Hand-over note after the visit to a studio and event hire firm

The customer wants a camera robot that hangs on four ropes: a flying camera dolly, four floor winches and four corner pulleys. It is for live augmented-reality shows, where a crane would be in shot. Our workshop builds camera and stage machinery to order, about five systems a year. It has no moulds or casting patterns, and two fitters assemble each system.

**Venues**
- First job: a studio with pulleys about 7 m by 5 m apart, 4 m up. The floor may not be drilled.
- Largest: a square hall with pulleys 60 m apart, 15 m up. The dolly stays 10 m inside the square and at least 10 m below the pulleys. The floor has lashing points.
- Indoors, on dusty stages.

**Flight**
- Camera and lens up to 6 kg; all that flies, under 30 kg.
- 3.5 m/s in any direction.
- It flies over people. Loss of mains or a failure in a winch's drive must not let it fall. A stop pressed at any corner stops all four winches.

**Camera**
- Box camera 100 mm wide, 145 mm long and 124 mm high, 3/8-16 thread underneath, B4 lens 96 mm across. Lens support on 15 mm rods, 60 mm apart, 85 mm below the lens axis.
- Endless pan, tilt 40° up and 80° down, roll 25° each way; pan and tilt at 100°/s. The horizon must stay level.
- 12G-SDI pictures without compression delay, and no cable trailing from the dolly.
- Three hours' running between battery changes.

**Winches**
- Each within 900 by 900 mm on the floor, with everything that sticks out, and 800 mm high. Under 125 kg, and rolled by two people.
- All the rope winds back into the winch for transport.
- Each gets a 16 A five-pole 400 V socket. The venue allows 9 kW for the whole system.

# The design

**What the ropes have to pull**

I allow 25 kg flying: 6 kg for batteries and their housing, 4 kg where the ropes join, 10 kg for the head, 4.5 kg for the camera and lens drawn, and 0.5 kg of wiring. That is about 250 N. A 6 kg camera adds 1.5 kg, or 6% to the pulls below.

The hall sets the steady pull. The worst place is the middle of one edge of the flight area. The two near ropes carry five sixths of the weight there, 104 N of lift each, over 33.2 m of rope that rises 10 m: 104 × 33.2 / 10 = 346 N. The ropes may share the load unevenly, so the winch must also hold 460 N. That is a little more than a quarter of the weight at the flattest slope of 8°: 62.5 / sin 8° = 449 N.

The farthest corner of the flight area needs about 72 m of rope from the pulley, plus 14.4 m down to the winch. So each winch must store and pay out 87 m.

**One layer of rope in a 900 mm box**

Several layers would make a short drum, but the radius would change with each layer, and so would the rope paid out per turn. I keep one layer of 3 mm aramid rope in a groove of 4 mm pitch. The drum is 280 mm across and 516 mm long. Its 454 mm of travel gives 113.5 turns of 0.88 m, or 99.8 m. At half the diameter, 87 m needs 198 turns and 791 mm of groove; carriage, buffers and end plates bring that to 901 mm before any belt or cover.

The rope can't leave through a fixed hole. The lid is 135 mm above the drum, so at the end of travel the rope would pull 59° aslant. A drum that slides past a fixed exit needs 516 + 454 = 970 mm. So a carriage follows the groove and sends the rope straight up through a long slot in the lid. A left-hand ball screw of 4 mm lead moves it, belted 1:1 to the drum.

The sheave's load passes within 4 mm of the middle between the two 20 mm guide rods, so they share it almost evenly. At 346 N each linear bush carries about 346 × √2 / 2 = 245 N, against a dynamic rating of 882 N. An acetal roller runs 2 mm above the groove's crests, too close for a slack 3 mm rope to cross.

**A drive that holds when its belt breaks**

Drum, gearbox and servo in line would measure at least 564 + 146 + 280 = 990 mm. The motor therefore lies beside the drum and turns it by a 30 mm toothed belt.

- **Needed:** 346 N × 0.14 m = 48 N m, or 64 N m at 460 N.
- **Given:** 7 N m × 10 × 0.94 = 66 N m rated, or 470 N of rope pull; 197 N m peak, or 1,410 N.
- **Speed:** 300 rpm × 0.88 m = 4.4 m/s.
- **Drum bearings:** at peak the belt pulls 197 / 0.056 = 3,500 N. With the pulley's overhang and the rope's pull, the bearing beside it carries at most about 5,000 N before the belt's pretension, against a static rating of roughly 15 kN for a 6207.

The servo's own brake would be useless behind a broken belt. A second spring brake grips the drum shaft itself. It sits inside the hollow end of the drum and adds no length. It is set to 100 N m and holds 100 / 0.14 = 714 N, 1.5 times the 470 N above. At a stop the servo's 9 N m brake grips too, and the two slip together at (100 + 9 × 10 / 0.94) / 0.14 = 1,400 N. The rope breaks at 8 kN, 5.7 times that. With the drum brake at 200 N m they would slip only at 2,110 N and put 1,490 N on each guide bush, more than its static rating of about 1,370 N. An encoder on the guide screw is compared with the servo's own, so a broken belt shows as a disagreement.

**Standing on a floor that can't be drilled**

The frame is welded from 40 and 30 mm steel tube, with aluminium covers to save weight. The rope pulls up 215 mm behind the middle, and the front castors pivot 264 mm ahead of it. Swung inwards, their wheels stand only 226 mm ahead. A 100 kg winch then lifts its back castors at 980 × 226 / 441 = 502 N, and sooner because motor and cabinet lie forward. So it stands free only where the ropes slope by more than 15°; at 15° a quarter of the weight pulls with 62.5 / sin 15° = 241 N. Where the dolly is drawn in the studio, with the ring 1.65 m up, the pull is 75 to 150 N. In the hall it is lashed by the eye bolts on its posts.

In the studio a sudden stop may pull with 1,410 N, near the drive end of the drum, as most of the rope is wound up there. The pull then stands up to 227 mm to that side of the middle, and the far wheels 236 mm to the other. So (1,410 × 463 − 980 × 236) / 566 = 745 N, or 76 kg, must hang on the back eye bolt at the drive end, 330 mm out. Tipping forwards asks for about as much. As drawn, one winch's rope also leans by up to 7° toward the far wheels. It then pulls sideways with 1,410 × sin 7° = 172 N, 528 mm above the floor, which asks for 172 × 528 / 566 = 160 N more, or 92 kg in all. Without ballast that winch lifts at 980 × 236 / (463 × cos 7° + 528 × sin 7°) = 441 N. Five loose steel weights of 20 kg, each 300 × 120 × 71 mm, are stacked behind the winch, in the 138 mm that the 900 mm square leaves, and lashed to that eye bolt. Weights and lashing aren't drawn.

**Corner pulleys**

A rope that doubles back loads its pulley with up to 2 × 1,410 = 2,820 N at the drive's peak, a little more than when both brakes slip. Swivel eye, shackle and beam clamp are each rated at 750 kg. Above people half of that counts, or 3,680 N; 500 kg fittings would give only 2,450 N. The 100 mm sheave turns between 4 mm cheeks of 7075 aluminium, and the block swivels to follow the rope.

**Keeping the post upright while the ropes tilt the ring**

If all four ropes met at one point, nothing would stop the dolly from spinning. If they were fixed to the post, every change of rope angle would tip the camera. So the ropes pull on an outer ring at a radius of 140 mm, through hinged arms that follow each rope. The post hangs in that ring on two crossed axes with 20° of swing each way, a little less when a rope is so steep that its arm meets the battery drum. Near the edge of the flight area the near ropes are steeper than the far ones and tilt the ring. At the hall's edge I estimate 19° at 10 m below the pulleys, but 24° close to the floor, where the post is pulled off plumb. In the studio, with the ring 1.65 m up, the 20° are used up 1.5 to 1.8 m inside the lines between the pulleys. Felt pads damp it. I estimate 0.4 N m of drag from them and 0.2 × 250 × 0.005 = 0.25 N m from the pivots' plain bushes, against 0.8 N m of righting moment per degree, so the post may rest 0.8° off.

In the middle of the hall each rope pulls sideways with about 265 N. The ring's stiffness in yaw is then 4 × 265 × 0.14 = 148 N m/rad, and 2.4 N m from the pan motor twists it by about 1°. In the studio the sideways pull is only about 110 N, and the twist about 2°.

The rings, arms and pivots are milled or turned from 7075. The batteries ride in a drum above the ring and offset part of the head's weight below it.

**Pictures through the rope**

A radio link would need compression. The rope has a glass fibre in its core instead. Ropes 1 and 3 carry video and commands through a rotary joint at the end of the drum shaft. Each of their arms has a ring that stores spare fibre. The pan axis has a slip ring with a 12G-SDI channel.

**A head without gears**

Geared motors would be smaller, but their backlash shows through a long zoom. Pan, roll and tilt each have the same direct-drive motor: 2.4 N m rated, 6.7 N m peak, on a hollow shaft that passes the cables.

- **Tilt:** 6 kg held 10 mm off balance takes 0.6 N m.
- **Pan:** I allow 0.4 kg m² for all that turns. Reaching 100°/s in 0.3 s takes 2.3 N m.
- **Roll:** the yoke is set over by 18 mm to bring its weight onto the axis.

The yoke is bent from 10 × 30 mm 6061-T6 bar, since welded corners would lose much of the temper. Two 20 mm tubes carry the roll motor behind the camera. Four rubber mounts isolate the head, and a steel lanyard ties it to the outer ring.

**Shapes for five systems a year**

Flat parts are laser-cut and some are bent; round parts are turned. The battery drum's thin shells are spun. The pan cover and battery cradles are printed in nylon powder, which needs no mould. The pan cover comes in two halves, so it opens with the arm in place.

**Wiring and the stop loop**

Each winch has its servo drive, filter, safety relay and 24 V supply behind a front door. Link cables carry the network and two stop channels from winch to winch, and the control console, a separate unit, closes the loop. Any stop button removes drive torque and drops both brakes on all four winches.

**Assembly and service**

Drum, guide, brake and motor are built between two 16 mm plates and lowered into the coated frame. The drive belt goes on next, then the cabinet from the front, covers, castors and lid.

On the dolly, plain bushes are pressed into the bare rings. The pivots then slide in with 0.05 mm of play, and one screw holds each. Renewing a felt means undoing that screw and drawing the pivot. In each of the head's motors a wave washer pushes the rear bearing's outer ring into place while the retaining compound round it hardens. Without the compound only the balls would keep that ring from sliding down in the pan motor. Changing batteries means removing six screws and the shell, then the two straps with their four screws.

**Check against the brief**

The proof of all single load-bearing parts holds up the release. It is still to be worked out, and the model that follows has none of the changes that it may ask for.

- **Hall:** met; with six turns left on the drum the rope reaches 97.5 m past the lid, against 87 m, and the winch holds 470 N against 346 N, or 367 N with a 6 kg camera. Shared unevenly, that camera could ask 460 × 1.06 = 488 N, so the controller must keep each rope below 470 N by its load pin.
- **Undrilled studio floor:** met for steady pulls at rope slopes over 15°; brakes slipping at 1,400 N would lift a winch that stands only up to 441 to 502 N, so each has 100 kg of ballast lashed to its back eye bolt, against up to 92 kg needed. That margin rests on an estimated winch mass and the brakes' nominal torques, so both must be measured before release, and weights added if they fall short. With it, sudden stops are to be tested.
- **Transport:** met; the drum takes 117.5 turns, or 103.4 m, before the limit switch stops it, and the rope is 103 m long. With 105 m, about 1.4 m would stay outside. The socket on the rope's end can't pass the wiper, so this lies on the lid in two halves, each under a strip with three screws. With one half off, the opening is 14 mm wide and lets in the socket, 13 mm across its flats. The limit switch alone would let the socket run 0.6 m past the lid, into the guide sheave, so the controller must stop the drum with the socket just under the lid. Rolling by two people is to be tested.
- **Speed:** met at the ropes, 4.4 m/s against 3.5 m/s, as no rope runs faster than the dolly.
- **Payload:** 6 kg can be held if it balances the cradle to within 2.4 N m, which is 2.4 / (6 × 9.81) = 41 mm of its own offset; moving it quickly needs a better balance. The camera base doesn't slide, so other cameras may need ballast.
- **Masses:** 25 kg flying, or 26.5 kg with a 6 kg camera, and 100 to 115 kg a winch are estimates, to be weighed.
- **Winch size:** met; 776 × 762 mm with castors swung out, 681 mm high against 800 mm. Plugged-in cables add about 100 mm on one side, which makes 876 mm of the 900 mm allowed.
- **Head:** endless pan, tilt 45° up and 90° down, roll 30° each way: met with the post upright. Low at the hall's edge the post may lean by 4°, which leaves 41° up and 26° of roll. In the studio it is missed where the dolly is drawn: the post leans 6° back and 3° aside, 6.7° together, which at the worst pan angle leaves 38° up and 23° of roll. The pivots then stand at only 18° and 3° of their 20°, so a post at rest can hang straighter there, but nearer to the lines between the pulleys the swing runs out. For that the rings need more swing, or the customer must agree to a smaller flight area, which is still to be asked. The hall's thin margin, 100°/s and a level horizon are to be tested.
- **Camera fit, video, no trailing cable:** met by the interfaces chosen: 120 mm between the cradle's sides for the camera's 100 mm, 138 mm over the base for its 124 mm, 15 mm rods 60 mm apart and 85 mm below the lens axis, and 12G-SDI in slip ring and fibre link. The picture through the whole moving path is to be tested. The camera's sockets end 24 mm from the yoke, so they need right-angled plugs.
- **Three hours:** to be tested. 580 Wh allows 193 W, of which camera and link take 36 W.
- **Holding and stopping:** missed until every single load-bearing part is proved. Each winch has two brakes; the drop before the second one bites, and while it slips, is to be tested. Every part that carries the load remains single, from drum shaft, guide sheave and rope over the corner pulley and its sling to the dolly's arms and ring, so all must be proved to the doubled safety factor usual above people, with 1,410 N in the rope and 2,820 N on the corner pulley. The pulley's 750 kg fittings then count for half, 3,680 N, which is enough. The rope falls short: 8,000 / 1,410 = 5.7, against 10 when the usual 5 for hoisting ropes is doubled. Before release it must be one that breaks at 14.1 kN or more, or the peak pull must come down.
- **Supply:** the inlet fits. Lifting takes 250 × 3.5 = 875 W, but four motors at full rating give 8.8 kW before losses, so the controller must cap the total at 9 kW.
- **Dust:** sealed drum bearings and a rubber wiper in the lid's slot, but no filters at the air slots of cabinet and floor. These need filter mats, which aren't in the model yet; to be tested.

Sudden loads remain a weak spot. A drive at its 1,410 N peak, or two brakes that bite at speed, would put 1,410 × √2 / 2 = 997 N on each guide bush, above its dynamic rating though below the usual static one of about 1,370 N. It would also lift a winch without lashing or ballast, and four at once, at a 30° slope, would put about 1,410 N on each of the four pivots in the rings. Ball bearings for these 10 mm pivots have a static rating of only about 840 N. So the pivots run in composite plain bushes, which are pressed with 1,410 / (10 × 11) = 13 N/mm² and bear well over 100, though their friction leaves the post a little further off plumb. The controller can limit the motors but not the brakes, so a stop at full speed is to be tested.

design.py (build123d, millimetres) builds the pieces and their assembly, and ends with product, the parts list, where each made piece names the folder of its shop programs. Its other words: bodies: what moves as one, the first standing still; joins: how the copies of a body hold; joints: a tree, each at 0 in the pose drawn; stops: copies that meet at the end of a range; couples: gears, screws, belts and cables; cables: drawn only; order: each copy with the way it comes from, and how far; show: about six seconds of the product at work; stands: false if it is held, hung or bolted down; mounted: what a wall, door or bench holds; yearly: how many are made in a year; spec: the ratings, loads, sizes and flows of such a product; drives: what moves each axis; tools: tool points with their payload. Part 1 of 5:

FILE: design.py
"""A camera dolly that flies on four ropes, with its four winches and four corner pulleys."""

import functools
import itertools
import math

from build123d import *


# ---- Rig: the origin lies on the floor under the dolly
FLY_HEIGHT = 1650
WINCH_SPOTS = [(-3130, 3350, 45), (3160, 3340, -45), (3450, -1550, -135), (-3150, -1450, 135)]  # x, y, heading
PULLEY_SPOTS = [(-3240, 3460), (3560, 3490), (3750, -1570), (-3230, -1700)]
PULLEY_HEIGHT = 4090
RING_TILT, POST_BACK, POST_SIDE = 24, 6, 3
PAN_AT, ROLL_AT, TILT_AT = 2, -2, 5
ROPE = 3  # braided aramid round a glass fibre, breaks at 8 kN

# ---- Fits
LEAD_IN = 0.5
PLAY = 0.05  # running and slip fits, off the shaft
PRESS = 0.04  # the ridges of a grooved pin
BOND = 0.1  # room for retaining compound in the drum
SHIM = 0.5  # shim rings, picked at assembly to take up the end play
P9 = 0.03  # keyseats
KEY_CLEAR = 0.3  # over a parallel key
K6, K5 = 0.015, 0.01  # bearing journals over and under 18 mm
N7 = 0.02  # seats of outer rings that don't float
PITCH = {2.5: 0.45, 3: 0.5, 4: 0.7, 5: 0.8, 6: 1, 8: 1.25, 10: 1.5, 12: 1.75}
CLEAR = {2.5: 2.9, 3: 3.4, 4: 4.5, 5: 5.5, 6: 6.6, 8: 9, 10: 11, 12: 13}
CLINCH = {3: (4.2, 6.3, 1.5), 4: (5.4, 7.9, 2), 5: (6.4, 8.7, 2)}  # self-clinching nuts: hole, body, height
RIVET_NUT = {4: (6, 0.5, 10), 5: (7, 0.6, 12)}  # blind rivet nuts: hole, head, length
SMALL_BUSH, YOKE_BUSH, LARGE_BUSH = (9, 5), (12, 10), (18, 6)  # cable bushes: hole, length
BEARINGS = {"6207": (35, 72, 17), "6002": (15, 32, 9), "6201": (12, 32, 10), "6805": (25, 37, 7), "6808": (40, 52, 7)}
C3_BEARINGS = ("6207", "6002", "6808")  # tight on both rings, so bought with the larger clearance

# ---- Winch frame and covers: the door looks toward -y
BOX = 700
CASTOR_TOP, BOX_TOP = 128, 628
POST, POST_WALL = 40, 3
RAIL, RAIL_WALL = 30, 2
FOOT_PLATE, FOOT_T = (120, 138), 8
CAP, CAP_T, EYE_THREAD = 54, 12, 12
COVER_T, LID_T, SEAM = 1.5, 2, 1
FRAME_LOW, FRAME_HIGH, SILL = CASTOR_TOP + FOOT_T, 610, 320
POST_AT = (BOX - POST) / 2
RAIL_AT = BOX / 2 - COVER_T - RAIL / 2
RAIL_LENGTH = BOX - 2 * POST
COVER_HEIGHT = FRAME_HIGH - FRAME_LOW
COVER_SCREWS, LID_SCREWS = 560, 400
CASTOR_AT = (274, 264)
CASTOR_SWIVELS = [(174, 186, 174, 186), (-6, 6, 186, 186)]
WINDOW, WINDOW_Z = (510, 244), 450
PLUG_WINDOW, PLUG_WINDOW_AT = (180, 228), (-184, 442)
WELL_FRONT, PLUG_WELL, FAN_WELL = -307, (94, -92.5), (130, -170)  # width and back
SLOT = (480, 24)
WIPER_T, STRIP_WIDTH, WIPER_SCREWS = 2, 16, 225
HATCH, HATCH_Y, HATCH_LAP = (480, 440), -50, 22

# ---- Drum and drive
DRUM_Y, DRUM_Z = 85, 335
DRUM_D, DRUM_BORE, DRUM_SEAT, DRUM_LENGTH = 280, 266, 268, 516
GROOVE_PITCH, DEAD_TURNS = 4, 5
HALF_TRAVEL, GUIDE_NOW = 227, 170
GROOVE_FROM, GROOVE_TO = -HALF_TRAVEL - DEAD_TURNS * GROOVE_PITCH, HALF_TRAVEL + GROOVE_PITCH
ROPE_R, CREST_R = DRUM_D / 2, (DRUM_D + ROPE) / 2  # the rope's middle: half sunk in its groove, and on top of the crests
PLATE_X, PLATE_T, SEAT_DEPTH = 266, 16, 14
BEARING_X = PLATE_X + SEAT_DEPTH - BEARINGS["6207"][2]
PLATE_FOOT = FRAME_LOW + RAIL - DRUM_Z
FOOT_SCREWS = (-100, 110)
PLATE_WINDOW, PLATE_WINDOW_R = 72, 88
HUB_LENGTH, HUB_RIM, HUB_BOSS, HUB_NOSE, HUB_SCREWS, HUB_WINDOW = 41, (18, 36), 84, 45, 6, 70
HUB_RIGHT, HUB_LEFT = BEARING_X - HUB_LENGTH, -120
HUB_SCREW_X = HUB_RIGHT + sum(HUB_RIM) / 2
SHAFT_BODY, SHAFT_D, DRIVE_END, GUIDE_END = 42, 35, 30, 12
PULLEY_X = PLATE_X + PLATE_T + 1
HUB_KEY, PULLEY_KEY, SERVO_KEY = (10, 8, 32, 5), (8, 7, 40, 4), (6, 6, 40, 3.5)  # DIN 6885 A: width, height, length, depth in the shaft
BRAKE_D, BRAKE_LENGTH, BRAKE_PCD, BRAKE_HUB = 217, 89, 196, 42
FIBRE_BORE, FIBRE_X, JOINT_SCREWS = 12, 200, 22
BRACKET, BRACKET_GAP, BRACKET_RISE, BRACKET_SCREWS = (36, 2), 3, 72, 20
CLAMP_X, CLAMP_WIDTH, CLAMP_T, CLAMP_ANGLE = -253, 10, 6, 4
DRIVE_BELT = dict(pitch=8, teeth=44, span=38, width=30, depth=3.2, back=1.6, land=0.7, hub=(50, 8), rim=4)  # HTD 8M, 960 long
GUIDE_BELT = dict(pitch=5, teeth=32, span=42, width=9, depth=2, back=1.1, land=0.6, hub=(32, 8), rim=2.5)  # HTD 5M, 580 long
MOTOR_DROP, MOTOR_SLIDE = 95, 6
MOTOR_AT = (-math.sqrt((DRIVE_BELT["pitch"] * DRIVE_BELT["span"]) ** 2 - MOTOR_DROP**2), -MOTOR_DROP)
GEAR_RATIO, GEAR_D, GEAR_LENGTH, GEAR_PILOT, GEAR_PCD = 10, 115, 146, 80, 100
SERVO_FLANGE, SERVO_PILOT, SERVO_PCD, SERVO_SHAFT, SERVO_LENGTH, SERVO_FLANGE_T = 130, 110, 145, 22, 250, 14
SERVO_PLUGS = (110, 150)
SERVO_RATED, SERVO_PEAK, SERVO_RPM, DRIVE_YIELD = 7, 21, 3000, 0.94

# ---- Rope guide
GUIDE_AT = (192, 85)  # from the drum's axis, in line with the sheave's load, so that the two rods share it
ROD_D, ROD_SPAN, ROD_SEAT, ROD_THREAD = 20, 110, 10, 2.25  # the thread in its diameters
BUSH_D, BUSH_LENGTH = 32, 42
SCREW_D, NUT_D, NUT_FLANGE, NUT_PCD = 20, 36, (58, 44, 10), 47
CARRIAGE, EAR_T, EAR_R = (60, 158), 12, 20
SHEAVE_TREAD, SHEAVE_D, SHEAVE_WIDTH, SHEAVE_GAP, AXLE = 100, 112, 16, 18, 12
ROPE_PIN = (6, 30)  # keeps a slack rope on the guide's sheave
SHEAVE_R = (SHEAVE_TREAD + ROPE) / 2
EXIT_Y = 215
SHEAVE_AT = (EXIT_Y - SHEAVE_R - DRUM_Y, CREST_R + SHEAVE_R)
BUFFER_LENGTH = PLATE_X - HALF_TRAVEL - BUSH_LENGTH / 2
LIMIT_AT, LIMIT_GAP = (GUIDE_AT[0] - 22, GUIDE_AT[1] + 32), 4  # the switch trips a turn before the buffer, which may then give by this gap
ENCODER_D, ENCODER_HOLES = 38, 48
KEEPER_AT = (-111, 111)  # the roller just clears the rope, so that no turn can climb a crest
KEEPER_D, KEEPER_LENGTH, KEEPER_SLEEVE, KEEPER_BORE, TIE_D = 30, 478, 16, 12.5, 12
KEEPER_PLAY = 2  # at each end: the acetal grows in a warm winch

# ---- Control cabinet
CABINET_X, CABINET_Y, CABINET_Z, CABINET_T = (-252, 216), (-342, -92), (SILL, FRAME_HIGH - RAIL), 2
CABINET_MID = sum(CABINET_Z) / 2
CABINET_HEIGHT = CABINET_Z[1] - CABINET_Z[0]
DOOR_X, DOOR_HEIGHT, DOOR_GAP, DOOR_LAP = (-250, 212), 236, 0.5, 16
HINGE_D, HINGE_LENGTH, HINGE_SPAN = 12, 40, 158
HINGE_AT = (DOOR_X[1] + HINGE_D / 2, CABINET_Y[0] - HINGE_D / 2 - DOOR_GAP)
LATCH_AT, LAMP_AT, STOP_AT, RESET_AT = (-180, 486), (-16, 493), (-50, 423), (18, 423)
PANEL_HOLE = 22.3  # IEC 60947-5-1 control hole
MODULES = {"Servo drive": (135, 450, (80, 200, 170)), "Mains filter": (60, 460, (50, 150, 70)), "Safety relay": (15, 470, (23, 100, 115))}
SUPPLY_AT, RESISTOR_AT, RESISTOR, RESISTOR_FOOT = (-55, 470), (-68, 548), (335, 60, 30), (30, 30, 10)
WINCH_BOARD, WINCH_BOARD_AT, BOARD_T, BOARD_EDGE, STANDOFF = (120, 90), (-175, 470), 1.6, 5, 8
WINCH_PLUGS = {"supply": (52, 22), "safety": (52, 4), "fan": (52, -14), "lamp": (26, 37), "bus": (-10, 37),
               "brake": (-52, -14), "load": (-35, -37), "left limit": (-13, -37), "right limit": (6, -37), "encoder": (32, -37)}
GROMMET_HOLE, BACK_GROMMET, FLOOR_GROMMET = 32, (-175, 385), (-10, -122)
INLET_AT, INLET_HOLE, INLET_SCREWS = (-190, 385), 50, 60
LINK_SOCKETS, FIBRE_SOCKET, LINK_HOLE = [(-150, 470), (-195, 470)], (-240, 470), 16.2
EARTH_AT, BOND_AT, DOOR_EARTH_AT, EARTH_HOLE = (-120, 360), (-90, 355), (160, 385), 5.05
FAN_AT, FAN_SCREWS = (-215, 450), 71.5

# ---- Corner pulley
CHEEK_T, CHEEK_R, BLOCK_RISE = 4, 58, 84
BLOCK_HEAD, BLOCK_SCREWS = (54, 12), 36
SWIVEL, SWIVEL_LENGTH = (10, 12, 17), 12  # stem, bush, flange
EYE_R, LINK_WIRE, SHACKLE_R, SHACKLE_LEG = 15, 8, 15, 32
SLING, SLING_LENGTH, SLING_LEAN, CLEVIS, BEAM_CLAMP = (21, 4), 140, 50, 18, (70, 50, 14)

# ---- Levelling ring: z = 0 is the centre of its two axes
RING_FLATS, RING_WALL, RING_HEIGHT, RING_GAP = 190, 14, 24, 3
LUG_AT, LUG_R = 140, 15
SPAR_D, POST_D, POST_BORE, SPAR_BORE, SPAR_HEIGHT = 56, 42, 36, 20, 44
INNER_X, INNER_Y = RING_FLATS / 2 - RING_WALL - RING_GAP, SPAR_D / 2 + RING_GAP + RING_WALL
KNOB_D, KNOB_LENGTH, TRUNNION_SEAT, TRUNNION_PILOT = 56, 18, 3, 3
PIVOT = (10, 12, 18)  # trunnion, bush, flange
LEVEL = 20  # each way; a steep rope's arm meets the drum a little sooner
PAD, PAD_T, PAD_SQUEEZE = (50, 22), 3, 0.75  # two felts drag with 0.4 N m, and the post's weight rights it with 0.8 N m a degree
FORK_D, FORK_RISE, FORK_GAP, ARM_PIN = 26, 23, 10, 8
FORK_STEM = (16, 18, 24)  # stem, bush, flange
ARM_LIFT, FORK_SWING = (-15, 60), 55  # from the ring's plane, and each way from straight out
ARM_LENGTH, ARM_T, ARM_HEIGHT = 136, 20, 20
SPOOL_AT, SPOOL_D, SPOOL_BORE, SPOOL_LUG = (108, 38), 80, 56, (18, 56, 62)  # lug: width, reach, angle
FERRULE, ARM_WINDOW, ARM_WINDOW_END = (10, 20), (24, 14), 104

# ---- Post and top drum
TOP_D, TOP_LOW, TOP_HIGH, TOP_EDGE = 380, 218, 420, 12
SHELL_T, SKIRT_T, SKIRT_HEIGHT, SKIRT_EDGE, SKIRT_OPENING = 1.2, 2, 30, 8, 265
SHELL_SCREWS, DECK_PCD = 6, 284
DECK_D, DECK_T = 304, 4
DECK_Z = TOP_LOW + SKIRT_T
COLLAR_D, COLLAR_LOW, COLLAR_FLANGE, COLLAR_PCD = 51, 176, (76, 6), 64
SPIGOT = 36
BATTERY, BATTERY_X, CRADLE_WALL, STRAP = (80, 150, 95), 88, 3, (30, 1.5)
STRAP_SCREWS, FOAM, FOAM_SQUEEZE = 180, (30, 120, 3), 1
SWITCH_AT, SWITCH_D = (57, -100), 20
LINK_BOX, LINK_Y, POWER_BOARD, POWER_BOARD_Y = (80, 70, 34), 105, (80, 70), -98
POWER_PLUGS = {"left battery": (-16, -26), "right battery": (16, -26), "pan": (-20, 27), "head": (0, 27), "link": (20, 27)}

# ---- Head
SOCKET_D, SOCKET_TOP, SOCKET_LOW, SOCKET_PCD, LOCK_Z = 60, -68, -98, 34, -78
SOCKET_DEPTH = 20
MOUNT_PLATE, MOUNT_T, MOUNT_SPAN, ISOLATOR = 88, 6, 60, (25, 42)
PAN_BOX, PAN_CORNER, PAN_LID_T, PAN_LOW, PAN_WALL = (166, 140), 30, 5, -218, 2.5
PAN_LID_Z = SOCKET_LOW - MOUNT_T - ISOLATOR[1] - PAN_LID_T
PAN_OUT = -245
COVER_BOSSES, LANYARD_AT = (140, 60), (50, 48)
MOTOR_D, MOTOR_BARREL, MOTOR_NOSE, MOTOR_LENGTH, MOTOR_OUT, MOTOR_CAP_T = 118, 42, 64, 60, 62, 3
MOTOR_PCD, OUTPUT_PCD, CABLE_BORE = 109, 28, 16
STATOR_D, STATOR_BORE, STATOR_Z, STACK, COIL_HEAD = 100, 75, 21, 15, 6
ROTOR_BORE, AIR_GAP, NOSE_BEARING_Z = 62, 0.6, 50
CODE_RING, MOTOR_BOARD, MOTOR_BOARD_PCD, MOTOR_BOARD_Z = (57, 30, 6, 9), (96, 48), 84, 4
BRIDGES, PHASE_PADS, HALL_PLUG = {"U": -10, "V": 24, "W": 58}, 43.5, (-30, 27)  # on the motor board
SLIP_RING, SLIP_PCD = (22, 20, 48, 2.5), 40
TORQUE, TORQUE_PEAK = 2.4, 6.7
TUBE_D, TUBE_WALL, TUBE_SPAN, TUBE_BEND, TUBE_FRONT = 20, 2, 52, 90, -62
CLAMP_BLOCK, CLAMP_SLIT, PAN_CLAMP_LENGTH, ARM_CLAMP_LENGTH = (82, 28), 1, 60, 22
CLAMP_OFFSET = CLAMP_BLOCK[1] / 2
TILT_Y, TILT_Z = -50, -460
YOKE_BAR, YOKE_BEND, YOKE_BACK = (10, 30), 50, 184
SIDE_X, SIDE_T, SIDE_WIDTH, CRADLE_Z = 60, 10, 46, (-96, 98)
YOKE_X = SIDE_X + SIDE_T + MOTOR_OUT + MOTOR_CAP_T
ROLL_BACK = TILT_Y + YOKE_BACK + YOKE_BAR[0] + MOTOR_OUT + MOTOR_CAP_T
TUBE_Y, TUBE_Z = ROLL_BACK + CLAMP_OFFSET, PAN_OUT - CLAMP_OFFSET
TUBE_END = TILT_Z - MOTOR_PCD / 2 - ARM_CLAMP_LENGTH / 2 - 4
BRIDGE_Z = -364
IDLER_D, IDLER_LENGTH, IDLER_SCREWS, STUB_FLANGE = 60, 17, 48, (40, 13)
IDLER_X = SIDE_X + SIDE_T + STUB_FLANGE[1] + 2 + IDLER_LENGTH
BALANCE = 18  # the yoke is set over by this, so that the roll axis runs through the centre of its weight
BAR_T, TOP_BAR, FLOOR_BAR, BAR_SCREWS = 10, 148, 196, 28
LENS_Z, LENS_D, LENS_LENGTH, HOOD, HOOD_LENGTH = 22, 96, 190, (164, 136), 56
CAMERA, CAMERA_Y, CAMERA_LOW = (100, 145, 124), 5, -40
LWS_D, LWS_SPAN, LWS_DROP, LWS_FRONT = 15, 60, 85, -196  # 15 mm lightweight lens support
BASE_Y, BASE_WIDTH, BASE_SCREWS = (-20, 70), 88, 50
CAMERA_THREAD, CAMERA_SCREW_Y = 9.525, 50  # 3/8-16 UNC
BRIDGE, BRIDGE_Y, SADDLE_T = (88, 28, 14), -158, 5
SENSOR_BOARD, SENSOR_X = (64, 40), -10

BLACK, ANODISED, STEEL_GREY = "#26282c paint", "#1d1e21 anodised aluminium", "#3a3d42 paint"
S235, AL6061, AL7075, AL5052 = "mild steel S235", "aluminium 6061-T6", "aluminium 7075-T6", "aluminium 5052-H32"
EAST, WEST, BACK, FRONT, UP, DOWN = (1, 0, 0), (-1, 0, 0), (0, 1, 0), (0, -1, 0), (0, 0, 1), (0, 0, -1)
ON, UNDER = (Align.CENTER, Align.CENTER, Align.MIN), (Align.CENTER, Align.CENTER, Align.MAX)
PIECES, MAKERS = {}, {}


# ======== Shared features


def made(name, material, finish, folder=None, **more):
    """Lists a piece that the shop makes."""
    def listed(maker):
        PIECES[name] = dict(folder=folder or name.lower().replace(" ", "_"), material=material, finish=finish, **more)
        MAKERS[name] = maker
        return maker
    return listed


def bought(name, sold_as, finish=None, material=None, grams=None, **more):
    """Lists a piece that is bought."""
    def listed(maker):
        PIECES[name] = {k: v for k, v in dict(bought=sold_as, finish=finish, material=material, grams=grams, **more).items() if v}
        MAKERS[name] = maker
        return maker
    return listed


def thread(d, start, end, male=False, pitch=None):
    return {"male": male, "d": d, "pitch": pitch or PITCH[d], "from": list(start), "to": list(end)}


def at(point=(0, 0, 0), up=UP, x=None):
    """A place whose z axis points along up."""
    return Plane(origin=point, z_dir=up, x_dir=x or (EAST if abs(Vector(up).normalized().X) < 0.01 else None)).location


def polar(radius, angle):
    return radius * math.cos(math.radians(angle)), radius * math.sin(math.radians(angle))


def circle_of(pcd, count, start=0):
    return [polar(pcd / 2, start + 360 * k / count) for k in range(count)]


def corners_of(length, width):
    return [(x * length / 2, y * width / 2) for x, y in ((1, 1), (-1, 1), (-1, -1), (1, -1))]


def radial(radius, angle, z):
    return at((*polar(radius, angle), z), (*polar(1, angle), 0), UP)


def outline(corners, plane=Plane.XY):
    """A closed sketch through corners (x, y), (x, y, radius) or (x, y, -chamfer)."""
    with BuildSketch(plane) as sketch:
        area = sum(a[0] * b[1] - b[0] * a[1] for a, b in zip(corners, corners[1:] + corners[:1]))
        Polygon(*[c[:2] for c in (corners if area > 0 else corners[::-1])], align=None)
        for x, y, size in [c for c in corners if len(c) > 2 and c[2]]:
            corner = sketch.vertices().sort_by_distance((x, y, 0))[0]
            fillet(corner, size) if size > 0 else chamfer(corner, -size)
    return sketch.sketch


def half_section(*corners):
    """The half section of a round piece, from corners (diameter, z) or (diameter, z, chamfer)."""
    return outline([(c[0] / 2, c[1], -c[2] if len(c) > 2 else 0) for c in corners], Plane.XZ)


def hole(d, depth, lead=0):
    """A hole down from each current place, with a lead-in chamfer."""
    Cylinder(d / 2, depth, align=UNDER, mode=Mode.SUBTRACT)
    if lead:
        Cone(d / 2, d / 2 + lead, lead, align=UNDER, mode=Mode.SUBTRACT)


def blind_thread(d, depth):
    """A tapped hole, with its tap drill three pitches deeper."""
    hole(d, depth)
    hole(round(d - PITCH[d], 1), depth + 3 * PITCH[d])


def sleeve(outer, inner, length, lead=0):
    with BuildPart() as ring:
        revolve(half_section((inner, 0, lead), (outer, 0, lead), (outer, length, lead), (inner, length, lead)), Axis.Z)
    return ring.part


def square_tube(side, wall, length):
    with BuildPart() as tube:
        with BuildSketch():
            RectangleRounded(side, side, 1.5 * wall)
            RectangleRounded(side - 2 * wall, side - 2 * wall, 0.5 * wall, mode=Mode.SUBTRACT)
        extrude(amount=length / 2, both=True)
    return tube.part


def bare_board(size):
    with BuildPart() as board:
        with BuildSketch():
            RectangleRounded(*size, 3)
            with Locations(*board_holes(size)):
                Circle(1.6, mode=Mode.SUBTRACT)
        extrude(amount=BOARD_T)
    return board.part


def board_holes(size):
    return corners_of(size[0] - 2 * BOARD_EDGE, size[1] - 2 * BOARD_EDGE)


# ======== Standard parts: screws without a lock nut go in with medium threadlocker

SCREW_NAMES = {"ISO4762": "Cap screw", "ISO7380": "Button screw", "ISO10642": "Countersunk screw", "ISO4026": "Set screw", "ISO4017": "Hexagon bolt"}
CAP_HEAD = {3: 5.5, 4: 7, 5: 8.5, 6: 10, 8: 13, 12: 18}
BUTTON_HEAD = {3: 5.7, 4: 7.6, 5: 9.5, 6: 10.5, 8: 14}
KEY_SIZE = {3: 2.5, 4: 3, 5: 4, 6: 5, 8: 6, 12: 10}


def make_screw(standard, d, length):
    with BuildPart() as screw:
        Cylinder(d / 2, length, align=UNDER)
        top, key = 0, d / 2
        if standard == "ISO4762":
            top, key = d, KEY_SIZE[d]
            revolve(half_section((0, 0), (CAP_HEAD[d], 0), (CAP_HEAD[d], top, d / 10), (0, top)), Axis.Z)
        elif standard == "ISO7380":
            top, key = 0.55 * d, 0.62 * d
            revolve(half_section((0, 0), (BUTTON_HEAD[d], 0), (BUTTON_HEAD[d], 0.1 * d), (1.45 * d, 0.38 * d), (0.8 * d, top), (0, top)), Axis.Z)
        elif standard == "ISO10642":
            key = 0.62 * d
            Cone(d / 2, 1.12 * d, 0.62 * d, align=UNDER)
        if standard == "ISO4017":
            with BuildSketch():
                RegularPolygon(CAP_HEAD[d] / 2, 6, major_radius=False)
            extrude(amount=0.66 * d)
        else:
            with BuildSketch(Plane.XY.offset(top)):
                RegularPolygon(key / 2, 6, major_radius=False)
            extrude(amount=-0.4 * d, mode=Mode.SUBTRACT)
    return screw.part


def make_nut(d, flats, height, collar=0):
    with BuildPart() as nut:
        with BuildSketch():
            RegularPolygon(flats / 2, 6, major_radius=False)
        extrude(amount=height)
        if collar:
            Cylinder(0.47 * flats, height + collar, align=ON)
        Hole(d / 2)
    return nut.part


def make_key(width, height, length, depth):
    with BuildPart() as key:
        with BuildSketch():
            SlotOverall(length, width)
        extrude(amount=height)
    return key.part


def make_stud():
    with BuildPart() as stud:
        Cylinder(2.5, 12, align=ON)
    return stud.part


def make_standoff():
    with BuildPart() as standoff:
        Cylinder(2.1, STANDOFF, align=ON)
        Hole(1.5)
    return standoff.part


def make_clinch_nut(d):
    shank, body, height = CLINCH[d]
    with BuildPart() as nut:
        revolve(half_section((d, -0.9), (shank, -0.9), (shank, 0), (body, 0), (body, height), (d, height)), Axis.Z)
    return nut.part


def make_rivet_nut(d, sunk):  # its counterbore, and the fold that setting raises behind the wall, are left out
    body, head, length = RIVET_NUT[d]
    top = [(d, 0), (body + 2 * head, 0), (body, -head)] if sunk else [(d, head), (body + 0.9, head), (body + 0.9, 0), (body, 0)]
    with BuildPart() as nut:
        revolve(half_section(*top, (body, -length, 0.4), (d, -length)), Axis.Z)
    return nut.part


def make_cable_bush(d, length):
    with BuildPart() as bush:
        revolve(half_section((d - 2, -length, 0.3), (d + 0.2, -length, 0.3), (d + 0.2, 0), (d + 2, 0), (d + 2, 1), (d - 2, 1, 0.3)), Axis.Z)
    return bush.part


for d in CLINCH:
    bought(f"Clinch nut M{d}", f"CLINCH M{d}")(functools.partial(make_clinch_nut, d))
for d, (_, _, length) in RIVET_NUT.items():
    bought(f"Rivet nut M{d}", f"blind rivet nut M{d}, {'countersunk' if d == 5 else 'reduced'} head, steel", "zinc steel", "zinc steel",
           threads=[thread(d, (0, 0, d + 0.5 - length), (0, 0, -length))])(functools.partial(make_rivet_nut, d, d == 5))
for d, length in (SMALL_BUSH, YOKE_BUSH, LARGE_BUSH):
    bought(f"Cable bush {d}", f"rubber sleeve grommet for a {d} mm hole, {length} long", "black rubber", "rubber")(functools.partial(make_cable_bush, d, length))
for number, (bore, outside, width) in BEARINGS.items():
    sold_as = f"sealed ball bearing {number} C3, {bore} x {outside} x {width}" if number in C3_BEARINGS else f"BEARING {number}"
    ring = (outside - bore) * 0.38
    bought(f"Bearing {number} inner", sold_as, "bright steel")(functools.partial(sleeve, bore + ring, bore, width, 0.3))
    bought(f"Bearing {number} outer", sold_as, "bright steel")(functools.partial(sleeve, outside, bore + ring + 0.2, width, 0.3))
bought("Lock nut M4", "ISO10511 M4")(functools.partial(make_nut, 4, 7, 3.2, 1.8))
bought("Lock nut M5", "ISO7040 M5")(functools.partial(make_nut, 5, 8, 4.7, 1.5))
bought("Lock nut M8", "ISO7040 M8")(functools.partial(make_nut, 8, 13, 6.8, 2.4))
bought("Lock nut M12", "ISO7040 M12")(functools.partial(make_nut, 12, 18, 10.8, 3.6))
bought("Nut M6", "ISO4032 M6")(functools.partial(make_nut, 6, 10, 5.2))
bought("Switch nut", "ISO4035 M12x1")(functools.partial(make_nut, 12, 18, 6))
bought("Washer M3", "ISO7089 M3")(functools.partial(sleeve, 7, 3.2, 0.5))
bought("Washer M8", "ISO7089 M8")(functools.partial(sleeve, 16, 8.4, 1.6))
bought("Large washer", "large washer ISO 7093 M8, 24 x 2, stainless", "stainless steel", "stainless steel")(functools.partial(sleeve, 24, 8.4, 2))
bought("Drum shim", "shim ring DIN 988 35 x 45 x 0.5", "bright steel", "steel")(functools.partial(sleeve, 45, 35.1, SHIM))
bought("Screw shim", "shim ring DIN 988 15 x 21 x 0.5", "bright steel", "steel")(functools.partial(sleeve, 21, 15.1, SHIM))
bought("Hub key", "parallel key DIN 6885 A 10 x 8 x 32", "bright steel", "steel C45")(functools.partial(make_key, *HUB_KEY))
bought("Pulley key", "parallel key DIN 6885 A 8 x 7 x 40", "bright steel", "steel C45")(functools.partial(make_key, *PULLEY_KEY))
bought("Earth nut", "ISO4032 M5")(functools.partial(make_nut, 5, 8, 4.7))
bought("Earth washer", "ISO7089 M5")(functools.partial(sleeve, 10, 5.3, 1))
bought("Earth stud", "STUD M5x12")(make_stud)
bought("Standoff", f"STANDOFF M3x{STANDOFF}")(make_standoff)


# ======== Catalogue units

CASTOR_D = 100  # wheel diameter
CASTOR_W = 32  # tread width
CASTOR_H = 128  # total height, floor to plate top
CASTOR_PL = 100  # plate length
CASTOR_PW = 85  # plate width
CASTOR_PT = 3  # plate thickness
CASTOR_HX = 80  # bolt holes apart, along the plate's length
CASTOR_HY = 60  # bolt holes apart, along its width
CASTOR_HOLE = 9  # bolt hole
CASTOR_OFF = 38  # axle behind the swivel axis
CASTOR_HUB = 44  # hub length, between the fork's legs
CASTOR_AXLE = 10  # axle bolt
CASTOR_T = 2.5  # fork sheet thickness
CASTOR_RACE = 64  # diameter of the swivel bearing
CASTOR_RH = 10  # height of the swivel bearing


@bought("Castor plate", "swivel castor with brake, 100 x 32 PU, plate 100 x 85, 150 kg", "zinc steel", "zinc steel", 295)
def make_castor_plate():
    with BuildPart() as plate:
        with Locations((0, 0, -CASTOR_PT / 2)):
            Box(CASTOR_PL, CASTOR_PW, CASTOR_PT)
        fillet(plate.edges().filter_by(Axis.Z), 2.5 * CASTOR_PT)
        with GridLocations(CASTOR_HX, CASTOR_HY, 2, 2):
            Hole(CASTOR_HOLE / 2)
        with Locations((0, 0, -CASTOR_PT)):  # upper ball race
            Cone(0.36 * CASTOR_RACE, 0.46 * CASTOR_RACE, 0.49 * CASTOR_RH, rotation=(180, 0, 0), align=ON)
        floor = CASTOR_PT + CASTOR_RH + CASTOR_T
        with Locations((0, 0, -floor / 2 - 0.2)):  # king pin, riveted under the fork
            Cylinder(CASTOR_AXLE / 2 + 1, floor + 0.4 - CASTOR_PT)
        with Locations((0, 0, -floor - 0.2)):
            Cone(0.8 * CASTOR_AXLE + 1, 0.6 * CASTOR_AXLE, 0.3 * CASTOR_AXLE, rotation=(180, 0, 0), align=ON)
        Cylinder(0.8 * CASTOR_AXLE, CASTOR_PT, mode=Mode.SUBTRACT)  # the pin's head lies sunk in the plate
    return plate.part


@bought("Castor fork", "swivel castor with brake, 100 x 32 PU, plate 100 x 85, 150 kg", "dark grey steel", "zinc steel", 362)
def make_castor_fork():
    top, axle = -CASTOR_PT - CASTOR_RH, CASTOR_D / 2 - CASTOR_H
    with BuildPart() as fork:
        with BuildSketch(Plane.YZ):  # bent sheet: a crown and two legs
            with Locations((0, top - CASTOR_H)):
                RectangleRounded(CASTOR_HUB + 2 * CASTOR_T, 2 * CASTOR_H, 2.5 * CASTOR_T)
                RectangleRounded(CASTOR_HUB, 2 * CASTOR_H - 2 * CASTOR_T, 1.5 * CASTOR_T, mode=Mode.SUBTRACT)
        extrude(amount=2 * CASTOR_D, both=True)
        with BuildSketch(Plane.XZ):  # outline from the side
            with Locations((-CASTOR_OFF, axle)):
                Circle(1.3 * CASTOR_AXLE)
            with Locations((0, top - CASTOR_RH / 2)):
                Rectangle(CASTOR_RACE, CASTOR_RH)
            with Locations((-CASTOR_OFF - 0.2 * CASTOR_D, axle + 0.49 * CASTOR_D + 6)):
                Circle(5)
            make_hull()
        extrude(amount=CASTOR_D, both=True, mode=Mode.INTERSECT)
        with Locations((-CASTOR_RACE / 2 - CASTOR_D, 0, top)):  # the crown is open above the pedal
            Box(2 * CASTOR_D, CASTOR_HUB, 6 * CASTOR_T, mode=Mode.SUBTRACT)
        with Locations((0, 0, top)):  # lower ball race
            Cone(CASTOR_RACE / 2, 0.46 * CASTOR_RACE, 0.5 * CASTOR_RH, align=ON)
        with Locations((0, 0, top)):
            Cylinder(CASTOR_AXLE / 2 + 1.1, 3 * CASTOR_RH, mode=Mode.SUBTRACT)
        with Locations(Location((-CASTOR_OFF, 0, axle), (90, 0, 0))):
            Cylinder(CASTOR_AXLE / 2, CASTOR_HUB + 2 * CASTOR_T + 1.6 * CASTOR_AXLE)
        for side in (-1, 1):  # bolt head and nut
            with BuildSketch(Plane((-CASTOR_OFF, side * (CASTOR_HUB / 2 + CASTOR_T), axle), (1, 0, 0), (0, side, 0))):
                RegularPolygon(0.8 * CASTOR_AXLE, 6, major_radius=False)
            extrude(amount=0.65 * CASTOR_AXLE)
        with Locations(Location((-CASTOR_OFF - 0.2 * CASTOR_D, 0, axle + 0.49 * CASTOR_D + 6), (90, 0, 0))):
            Cylinder(2.5, CASTOR_HUB + 2 * CASTOR_T + 2)  # the pedal's rivet
    return fork.part


@bought("Castor wheel", "swivel castor with brake, 100 x 32 PU, plate 100 x 85, 150 kg", "#b9bcb8 plastic", "rubber", 198)
def make_castor_wheel():
    with BuildPart() as wheel:
        with Locations(Location((-CASTOR_OFF, 0, CASTOR_D / 2 - CASTOR_H), (90, 0, 0))):
            Cylinder(CASTOR_D / 2, CASTOR_W)
        fillet(wheel.edges().filter_by(GeomType.CIRCLE), 0.16 * CASTOR_W)
        for side in (-1, 1):
            with Locations(Location((-CASTOR_OFF, side * CASTOR_W / 2, CASTOR_D / 2 - CASTOR_H), (90, 0, 0))):
                Cylinder(0.38 * CASTOR_D, 0.06 * CASTOR_W, mode=Mode.SUBTRACT)  # the rim lies in from the tread
                Cylinder(0.33 * CASTOR_D, 0.6 * CASTOR_W, mode=Mode.SUBTRACT)
        with Locations(Location((-CASTOR_OFF, 0, CASTOR_D / 2 - CASTOR_H), (90, 0, 0))):
            Cylinder(0.9 * CASTOR_AXLE + 2, CASTOR_HUB - 0.4)
            Cylinder(CASTOR_AXLE / 2 + 0.1, 2 * CASTOR_HUB, mode=Mode.SUBTRACT)
    return wheel.part


@bought("Castor pedal", "swivel castor with brake, 100 x 32 PU, plate 100 x 85, 150 kg", "zinc steel", "zinc steel", 62)
def make_castor_pedal():
    x, z = -CASTOR_OFF - 0.2 * CASTOR_D, 0.99 * CASTOR_D - CASTOR_H + 6  # its rivet in the fork
    tip = -CASTOR_OFF - CASTOR_D / 2 - 22.7
    with BuildPart() as pedal:
        with BuildSketch(Plane.XZ):
            with Locations((x, z)):
                Circle(4)
            with Locations((x - 0.18 * CASTOR_D, z - 2)):
                Circle(1.3)
            make_hull()
        extrude(amount=CASTOR_HUB / 2, both=True)
        with BuildSketch(Plane.XZ):  # tread plate for the foot
            with Locations((x - 0.18 * CASTOR_D, z - 2), (tip, z - 0.1 * CASTOR_D)):
                Circle(1.3)
            make_hull()
        extrude(amount=CASTOR_HUB / 2 - 0.4, both=True)
        with Locations(Location((x, 0, z), (90, 0, 0))):
            Cylinder(2.6, 2 * CASTOR_HUB, mode=Mode.SUBTRACT)
    return pedal.part


EYE_D = 12  # thread, major diameter
EYE_PITCH = 1.75  # thread pitch
EYE_L = 20.5  # thread length below the collar
EYE_COLLAR = 30  # collar diameter
EYE_E = 10  # collar height
EYE_OUTER = 54  # ring, outer diameter
EYE_INNER = 30  # ring, inner diameter
EYE_H = 53  # from the seat to the ring's top


@bought("Eye bolt", "eye bolt DIN580 M12, 340 kg, steel C15E, zinc-plated", "zinc steel", "forged steel C15E", 163.0, threads=[thread(12, (0, 0, -20.5), (0, 0, 0), True, 1.75)])
def make_eye_bolt():
    wire = (EYE_OUTER - EYE_INNER) / 2
    middle = EYE_H - EYE_OUTER / 2
    with BuildPart() as bolt:
        Cylinder(EYE_D / 2, EYE_L, align=UNDER)
        chamfer(bolt.faces().sort_by(Axis.Z)[0].edges(), EYE_PITCH * 0.6)
        # the collar rises as a cone into the ring
        Cylinder(EYE_COLLAR / 2, 0.45 * EYE_E, align=ON)
        with Locations((0, 0, 0.45 * EYE_E)):
            Cone(0.49 * EYE_COLLAR, 0.28 * wire, 0.55 * EYE_E, align=ON)
        with Locations(Location((0, 0, middle), (90, 0, 0))):
            Torus(EYE_OUTER / 2 - wire / 2, wire / 2)
    return bolt.part


STOP_D = 22  # threaded body in the hole
STOP_COLLAR = 29.5  # collar diameter
STOP_COLLAR_H = 11  # collar height
STOP_HEAD = 30  # mushroom head diameter
STOP_HEAD_H = 19  # head height
STOP_RISE = 39  # head's top above the panel
STOP_TRAVEL = 5  # travel to the latch
STOP_PANEL = 2  # panel thickness that it is drawn for
STOP_MAX_PANEL = 5  # thickest panel
STOP_NUT = 29  # fixing ring diameter
STOP_NUT_H = 6  # fixing ring height
STOP_DEEP = 47  # depth behind the panel's front
STOP_BLOCK_W = 10  # width of one contact block
STOP_BLOCK_L = 38  # length of the contact blocks
STOP_BLOCKS = 2  # contact blocks side by side
STOP_SCREW = 5.5  # head of a terminal screw, turned from behind


@bought("Stop body", "emergency stop button 22 mm, 30 mm head, twist release, 2 NC", "black plastic", "pa6", 14, threads=[thread(22, (0, 0, -13), (0, 0, -0.5), True, 1.5)])
def make_stop_body():
    with BuildPart() as body:
        Cylinder(STOP_COLLAR / 2, STOP_COLLAR_H, align=ON)
        fillet(body.edges().group_by(Axis.Z)[-1], 1.2)
        Cylinder(STOP_D / 2, STOP_MAX_PANEL + STOP_NUT_H + 2, rotation=(180, 0, 0), align=ON)
        with Locations((0, 0, STOP_COLLAR_H)):
            Cylinder(0.41 * STOP_D + 0.15, 2 * STOP_TRAVEL + 2, mode=Mode.SUBTRACT)  # the head's stem slides here
    return body.part


@bought("Stop head", "emergency stop button 22 mm, 30 mm head, twist release, 2 NC", "red plastic", "pa6", 9)
def make_stop_head():
    with BuildPart() as head:
        with Locations((0, 0, STOP_RISE - STOP_HEAD_H / 2)):
            Cylinder(STOP_HEAD / 2, STOP_HEAD_H)
        fillet(head.edges().group_by(Axis.Z)[-1], 0.5 * STOP_HEAD_H)
        fillet(head.edges().group_by(Axis.Z)[0], 1.5)
        with Locations((0, 0, STOP_COLLAR_H - 0.8)):
            Cylinder(0.41 * STOP_D, STOP_RISE - STOP_COLLAR_H - 2, align=ON)
        with BuildSketch(Plane.XY.offset(STOP_RISE)):  # arrows that show the way to turn
            for a in (0, 120, 240):
                SlotArc(CenterArc((0, 0), 0.19 * STOP_HEAD, a, 60), 0.035 * STOP_HEAD)
                with Locations(Location((0.19 * STOP_HEAD * math.cos(math.radians(a)), 0.19 * STOP_HEAD * math.sin(math.radians(a)), 0), (0, 0, a + 30))):
                    RegularPolygon(0.07 * STOP_HEAD, 3)
        extrude(amount=-0.7, mode=Mode.SUBTRACT)
    return head.part


@bought("Stop nut", "emergency stop button 22 mm, 30 mm head, twist release, 2 NC", "grey plastic", "pa6", 4, threads=[thread(22, (0, 0, -8.1), (0, 0, -2.0), False, 1.5)])
def make_stop_nut():
    with BuildPart() as nut:
        with Locations((0, 0, -STOP_PANEL - STOP_NUT_H / 2)):
            Cylinder(STOP_NUT / 2, STOP_NUT_H)
            with PolarLocations(STOP_NUT / 2, 12):
                Cylinder(0.05 * STOP_NUT, STOP_NUT_H, mode=Mode.SUBTRACT)
            Cylinder(STOP_D / 2, STOP_NUT_H, mode=Mode.SUBTRACT)
    return nut.part


@bought("Stop contacts", "emergency stop button 22 mm, 30 mm head, twist release, 2 NC", "grey plastic", "pa6", 28)
def make_stop_contacts():
    top = -STOP_MAX_PANEL - STOP_NUT_H - 2
    with BuildPart() as contacts:
        with Locations((0, 0, top - 3)):
            Box(STOP_COLLAR, STOP_COLLAR, 6)  # coupling on the body's end
        fillet(contacts.edges().filter_by(Axis.Z), 2)
        with Locations((0, 0, (top - 6 - STOP_DEEP) / 2)):
            with GridLocations(STOP_BLOCK_W, 0, STOP_BLOCKS, 1):
                Box(STOP_BLOCK_W - 0.3, STOP_BLOCK_L, STOP_DEEP + top - 6)
        with GridLocations(STOP_BLOCK_W, STOP_BLOCK_L, STOP_BLOCKS, 2):
            with Locations((0, 0, 8 - STOP_DEEP)):
                Box(4.5, 12, 4.5, mode=Mode.SUBTRACT)  # the wire goes in at the block's end
        with GridLocations(STOP_BLOCK_W, STOP_BLOCK_L - 10, STOP_BLOCKS, 2):
            with Locations((0, 0, -STOP_DEEP)):
                Cylinder(STOP_SCREW / 2 + 0.5, 6, mode=Mode.SUBTRACT)
            with Locations((0, 0, 2.2 - STOP_DEEP)):
                Cylinder(STOP_SCREW / 2, 2.4)  # terminal screw, sunk
            with Locations((0, 0, 1 - STOP_DEEP)):
                Box(STOP_SCREW, 1, 1.6, mode=Mode.SUBTRACT)
    return contacts.part


LAMP_D = 22  # body's thread
LAMP_HEAD = 29  # collar diameter
LAMP_FRONT = 12  # height in front of the panel
LAMP_DEPTH = 42  # depth behind the panel's front face
LAMP_SEAL = [28]  # outside diameter of the rubber ring under the collar, 1 mm thick, on sealed sizes
LAMP_NUT = 29  # nut diameter
LAMP_NUTH = 5  # nut thickness
LAMP_PANEL = 2  # panel thickness that the nut is drawn for
LAMP_SCREW = 6.5  # terminal screw's head


@bought("Lamp body", "signal lamp 22 mm, LED, 24 V AC/DC, green, screw terminals", "black plastic", "pa6", 11.3, threads=[thread(22, (0, 0, 0), (0, 0, -27.3), True, 1.5)])
def make_lamp_body():
    with BuildPart() as body:
        Cylinder(LAMP_HEAD / 2, 0.25 * LAMP_FRONT, align=ON)
        Cylinder(LAMP_D / 2, LAMP_DEPTH, align=UNDER)
        for ring in LAMP_SEAL:  # the rubber ring, drawn with the body
            with BuildSketch():
                Circle(LAMP_HEAD / 2 + 1)
                Circle(ring / 2, mode=Mode.SUBTRACT)
            extrude(amount=1, mode=Mode.SUBTRACT)
        with Locations((-LAMP_D / 2 - 1, 0, -LAMP_DEPTH), (LAMP_D / 2 + 1, 0, -LAMP_DEPTH)):  # a bay for each terminal, with a wall between
            Box(LAMP_D, 0.62 * LAMP_D, 9, align=ON, mode=Mode.SUBTRACT)
    return body.part


@bought("Lamp lens", "signal lamp 22 mm, LED, 24 V AC/DC, green, screw terminals", "green plastic", "pc", 3.6)
def make_lamp_lens():
    with BuildPart() as lens:
        with Locations((0, 0, 0.25 * LAMP_FRONT)):
            Cylinder(LAMP_HEAD / 2 - 1, 0.75 * LAMP_FRONT, align=ON)
        fillet(lens.edges().group_by(Axis.Z)[-1], 0.3 * LAMP_FRONT)
    return lens.part


@bought("Lamp nut", "signal lamp 22 mm, LED, 24 V AC/DC, green, screw terminals", "black plastic", "pa6", 2.0, threads=[thread(22, (0, 0, -2), (0, 0, -7), False, 1.5)])
def make_lamp_nut():
    with BuildPart() as nut:
        with Locations((0, 0, -LAMP_PANEL)):
            Cylinder(LAMP_NUT / 2, LAMP_NUTH, align=UNDER)
            Cylinder(LAMP_D / 2 + 0.05, LAMP_NUTH, align=UNDER, mode=Mode.SUBTRACT)
        with Locations((0, 0, -LAMP_PANEL - LAMP_NUTH / 2)):
            with PolarLocations(LAMP_NUT / 2 + 0.5, 12):  # finger grips
                Cylinder(1.5, LAMP_NUTH, mode=Mode.SUBTRACT)
    return nut.part


@bought("Lamp terminals", "signal lamp 22 mm, LED, 24 V AC/DC, green, screw terminals", "zinc steel", "zinc steel", 2.4)
def make_lamp_terminals():
    with BuildPart() as screws:
        with Locations((-LAMP_D / 4 - 0.5, 0, 9 - LAMP_DEPTH), (LAMP_D / 4 + 0.5, 0, 9 - LAMP_DEPTH)):
            Box(LAMP_SCREW, 0.55 * LAMP_D, 1, align=UNDER)  # clamping plate
            Cylinder(LAMP_SCREW / 2, 4, align=UNDER)
        with Locations((-LAMP_D / 4 - 0.5, 0, 5 - LAMP_DEPTH), (LAMP_D / 4 + 0.5, 0, 5 - LAMP_DEPTH)):
            Box(LAMP_SCREW, 0.8, 2.4, mode=Mode.SUBTRACT)
    return screws.part


RESET_BEZEL = 29.5  # bezel diameter
RESET_BEZEL_H = 11  # bezel height
RESET_THREAD = 22  # barrel thread, major diameter
RESET_BUTTON = 22.5  # button diameter
RESET_RAISE = 0  # button's top above the bezel
RESET_TRAVEL = 4  # button travel
RESET_PANEL = 2  # panel thickness for which the nut is drawn
RESET_BLOCKS = [-10]  # x of each contact block's middle
RESET_BLOCK_L = 40  # contact block length, along y
RESET_DEPTH = 52  # depth behind the panel's front


@bought("Reset barrel", "industrial push button 22 mm, momentary, flush, 1 NO", "black plastic", "pa66", 12, threads=[thread(22, (0, 0, -1), (0, 0, -14), True, 1.5)])
def make_reset_barrel():
    with BuildPart() as barrel:
        with Locations((0, 0, RESET_BEZEL_H / 2)):
            Cylinder(RESET_BEZEL / 2, RESET_BEZEL_H)
        chamfer(barrel.edges().sort_by(Axis.Z)[-1], 2.2)
        with Locations((0, 0, -9)):
            Cylinder(RESET_THREAD / 2, 18)
        with Locations((0, 0, 1)):
            Cylinder(RESET_BUTTON / 2 + 0.15, 20, align=ON, mode=Mode.SUBTRACT)
        with Locations((0, RESET_THREAD / 2, -0.8)):
            Box(3, 2.4, 1.6)  # key for the notch in the panel
    return barrel.part


@bought("Reset button", "industrial push button 22 mm, momentary, flush, 1 NO", "white plastic", "pc", 2.5)
def make_reset_button():
    with BuildPart() as button:
        with Locations((0, 0, 1.2 + RESET_TRAVEL)):
            Cylinder(RESET_BUTTON / 2, RESET_BEZEL_H + RESET_RAISE - 1.2 - RESET_TRAVEL, align=ON)
        fillet(button.edges().sort_by(Axis.Z)[-1], 0.8)
    return button.part


@bought("Reset nut", "industrial push button 22 mm, momentary, flush, 1 NO", "grey plastic", "pa66", 3, threads=[thread(22, (0, 0, -2), (0, 0, -7), False, 1.5)])
def make_reset_nut():
    with BuildPart() as nut:
        with BuildSketch(Plane.XY.offset(-RESET_PANEL)):
            Circle(14)
            with PolarLocations(14, 12):
                Circle(1, mode=Mode.SUBTRACT)  # grips for the ring spanner
            Circle(RESET_THREAD / 2 + 0.05, mode=Mode.SUBTRACT)
        extrude(amount=-5)
    return nut.part


@bought("Reset blocks", "industrial push button 22 mm, momentary, flush, 1 NO", "grey plastic", "pa66", 19)
def make_reset_blocks():
    with BuildPart() as blocks:
        with BuildSketch(Plane.XY.offset(-14)):
            RectangleRounded(30, RESET_BLOCK_L, 2)  # collar that clips on the barrel
        extrude(amount=-10)
        with Locations((0, 0, -14)):
            Cylinder(RESET_THREAD / 2 + 0.05, 8, mode=Mode.SUBTRACT)
        with Locations(*[(x, 0, -12 - RESET_DEPTH / 2) for x in RESET_BLOCKS]):
            Box(9.6, RESET_BLOCK_L - 2, RESET_DEPTH - 24)
        with Locations(*[(x, s * (RESET_BLOCK_L / 2 - 6), -RESET_DEPTH) for x in RESET_BLOCKS for s in (-1, 1)]):
            Cylinder(3.3, 8, mode=Mode.SUBTRACT)  # terminal screws
        with Locations(*[(x, s * (RESET_BLOCK_L / 2 - 6), -RESET_DEPTH + 3) for x in RESET_BLOCKS for s in (-1, 1)]):
            Cylinder(2.8, 2.4)
            Box(6, 0.8, 1.2, align=UNDER, mode=Mode.SUBTRACT)
    return blocks.part


SUPPLY_L = 159  # length
SUPPLY_W = 97  # width
SUPPLY_H = 30  # height
SUPPLY_HOLES = [[-58.5, -38.5], [-58.5, 38.5], [58.5, -38.5], [58.5, 38.5]]  # threaded holes in the base, x and y
SUPPLY_THREAD = 3  # their thread
SUPPLY_SCREW_IN = 2  # how deep a screw may enter the base
SUPPLY_ENDS = 7  # screw terminals
SUPPLY_PITCH = 9.5  # terminals, centre to centre
SUPPLY_STEP = 17  # length of the terminals' end
SUPPLY_VENTS = [16, 10]  # ventilation holes along and across
SUPPLY_VENT_X = -8.5  # middle of the ventilation holes

@bought("Power supply", "enclosed power supply 24 V 150 W, 6.5 A, 159 x 97 x 30", "aluminium", "aluminium", 480, threads=[thread(SUPPLY_THREAD, (x, y, 0), (x, y, SUPPLY_SCREW_IN)) for x, y in SUPPLY_HOLES])
def make_power_supply():
    edge = SUPPLY_L / 2 - SUPPLY_STEP  # the cover ends here, the terminals begin
    side = -SUPPLY_W / 2 + 3 + SUPPLY_ENDS * SUPPLY_PITCH / 2  # middle of the terminals
    with BuildPart() as supply:
        with Locations((-SUPPLY_STEP / 2, 0, 0)):
            Box(SUPPLY_L - SUPPLY_STEP, SUPPLY_W, SUPPLY_H, align=ON)
        Box(SUPPLY_L, SUPPLY_W, 1.5, align=ON)
        with Locations((edge + SUPPLY_STEP / 2 - 1, side, 0)):
            Box(SUPPLY_STEP - 2, SUPPLY_ENDS * SUPPLY_PITCH + 1.5, SUPPLY_H - 13, align=ON)
        with Locations(*[(edge + SUPPLY_STEP / 2 - 1, side + (k - SUPPLY_ENDS / 2) * SUPPLY_PITCH, 0) for k in range(SUPPLY_ENDS + 1)]):
            Box(SUPPLY_STEP - 2, 1.5, SUPPLY_H - 5, align=ON)
        with Locations(*[(edge + SUPPLY_STEP / 2, side + (k + 0.5 - SUPPLY_ENDS / 2) * SUPPLY_PITCH, SUPPLY_H - 13) for k in range(SUPPLY_ENDS)]):
            Cylinder(SUPPLY_PITCH * 0.35, 2.5, align=ON)  # terminal screws
        with Locations(*[(edge + SUPPLY_STEP / 2, side + (k + 0.5 - SUPPLY_ENDS / 2) * SUPPLY_PITCH, SUPPLY_H - 10.5) for k in range(SUPPLY_ENDS)]):
            Box(SUPPLY_PITCH * 0.6, 1, 1.6, mode=Mode.SUBTRACT)
        with Locations(Location((edge, SUPPLY_W / 2 - 5, SUPPLY_H / 2), (0, 90, 0))):
            Cylinder(2.5, 4, align=ON)  # trims the output voltage
        with Locations((SUPPLY_VENT_X, 0, SUPPLY_H)):
            with GridLocations(8, 8, *SUPPLY_VENTS):
                Cylinder(2.5, 2, mode=Mode.SUBTRACT)
        with Locations(*[(x, y, 0) for x, y in SUPPLY_HOLES]):
            Cylinder(SUPPLY_THREAD / 2, SUPPLY_SCREW_IN, align=ON, mode=Mode.SUBTRACT)
    return supply.part


LINK_SPOTS = [(-1.206, 2.472), (-2.684, 0.599), (-2.141, -1.725), (0.014, -2.75), (2.159, -1.704), (2.678, 0.625), (1.181, 2.484), (0, 0)]  # contacts' places, x and y
LINK_PIND = 0.8  # pin diameter of the plug
LINK_KEYS = [90]  # keyways round the insert, only indicated
LINK_KEYW = 0.9  # width of keyway or rib, only indicated
LINK_MATE = 12  # inner thread, which takes the screw of a cable plug with pins, pitch 1 mm
LINK_CORE = 8.4  # insert diameter
LINK_DEEP = 9  # depth of the room for the plug
LINK_THREAD = 16  # thread in the panel
LINK_FACE = 4  # front end above the seat
LINK_TAIL = 15  # housing behind the seat
LINK_L = 23  # length overall
LINK_FLANGE = 20  # flange diameter
LINK_FZ = 0  # where the flange begins
LINK_FT = 4  # flange thickness
LINK_NUT = 19  # nut across flats
LINK_NZ = -5  # where the nut begins
LINK_NUTT = 3  # nut thickness


@bought("Link socket shell", "circular connector M12 A, 8 pins, panel, front mount, 30 V, 2 A", "nickel", "brass, nickel plated", 18.0, threads=[thread(16, (0, 0, -15), (0, 0, 0), True, 1.5), thread(12, (0, 0, -5), (0, 0, 4), False, 1)])
def make_link_shell():
    with BuildPart() as shell:
        with Locations((0, 0, -LINK_TAIL)):
            Cylinder(LINK_THREAD / 2, LINK_TAIL + LINK_FACE, align=ON)
        with Locations((0, 0, LINK_FZ)):
            Cylinder(LINK_FLANGE / 2, LINK_FT, align=ON)
        chamfer(shell.faces().sort_by(Axis.Z)[-1].edges(), 0.4)
        Cylinder(LINK_MATE / 2, 3 * LINK_L, mode=Mode.SUBTRACT)
    return shell.part


@bought("Link socket insert", "circular connector M12 A, 8 pins, panel, front mount, 30 V, 2 A", "black plastic", "pa66", 2.0)
def make_link_insert():
    with BuildPart() as insert:
        with Locations((0, 0, -LINK_TAIL)):
            Cylinder(LINK_MATE / 2, LINK_TAIL + LINK_FACE - LINK_DEEP, align=ON)
            Cylinder(LINK_CORE / 2, LINK_TAIL + LINK_FACE - 0.5, align=ON)
        for turn in LINK_KEYS:  # keyways of the coding
            with Locations(Location((0, 0, LINK_FACE), (0, 0, turn)) * Location((LINK_CORE / 2, 0, 0))):
                Box(0.7, LINK_KEYW, 2 * LINK_DEEP, mode=Mode.SUBTRACT)
        with Locations(*LINK_SPOTS):
            Cylinder(LINK_PIND / 2 + 0.23, 3 * LINK_L, mode=Mode.SUBTRACT)
    return insert.part


@bought("Link socket nut", "circular connector M12 A, 8 pins, panel, front mount, 30 V, 2 A", "nickel", "brass, nickel plated", 2.8, threads=[thread(16, (0, 0, -5), (0, 0, -2), False, 1.5)])
def make_link_nut():
    with BuildPart() as nut:
        with BuildSketch(Plane.XY.offset(LINK_NZ)):
            RegularPolygon(LINK_NUT / 2, 6, major_radius=False)
            Circle(LINK_THREAD / 2 + 0.04, mode=Mode.SUBTRACT)
        extrude(amount=LINK_NUTT)
    return nut.part


FAN_S = 80  # side of the square frame
FAN_T = 25  # depth of the frame
FAN_P = 71.5  # pitch of the four screw holes
FAN_HOLE = 4.3  # screw hole
FAN_FL = 4  # thickness of each of the two flanges
FAN_BORE = 76.4  # air duct's inner diameter
FAN_HUB = 35  # rotor hub's diameter
FAN_BLADES = 7  # blades
FAN_ARMS = 4  # struts that hold the motor
FAN_ARM = 3  # depth of the struts
FAN_WIRE = 1.4  # lead's outer diameter


@bought("Fan frame", "axial fan 80 x 80 x 25, 24 V, 64 m3/h", "black plastic", "pbt, glass-filled", 43.5)
def make_fan_frame():
    with BuildPart() as frame:
        with BuildSketch(Plane.XY, Plane.XY.offset(FAN_T - FAN_FL)):
            RectangleRounded(FAN_S, FAN_S, (FAN_S - FAN_P) * 0.42)
        extrude(amount=FAN_FL)
        with Locations((0, 0, FAN_T / 2)):
            Cylinder(FAN_S / 2 - 0.2, FAN_T)
            Cylinder(FAN_BORE / 2, FAN_T, mode=Mode.SUBTRACT)
        with Locations((0, 0, FAN_ARM / 2)):
            Cylinder(FAN_HUB / 2, FAN_ARM)  # motor's base, with the circuit board inside
        reach = (FAN_BORE + 1 - FAN_HUB) / 2 + 1
        for k in range(FAN_ARMS):
            with Locations(Location((0, 0, 0), (0, 0, 360 / FAN_ARMS * k - 90)) * Location((FAN_HUB / 2 - 1 + reach / 2, 0, FAN_ARM / 2))):
                Box(reach, 2 * FAN_WIRE + 1.4, FAN_ARM)
        with Locations(*[(x, y, FAN_T / 2) for x in (-FAN_P / 2, FAN_P / 2) for y in (-FAN_P / 2, FAN_P / 2)]):
            Cylinder(FAN_HOLE / 2, FAN_T, mode=Mode.SUBTRACT)
        with Locations((0, -FAN_HUB / 2 + 1 - FAN_S / 2, FAN_WIRE / 2)):
            Box(2 * FAN_WIRE + 0.1, FAN_S, FAN_WIRE + 0.1, mode=Mode.SUBTRACT)  # the leads' channel, out through the flange
    return frame.part
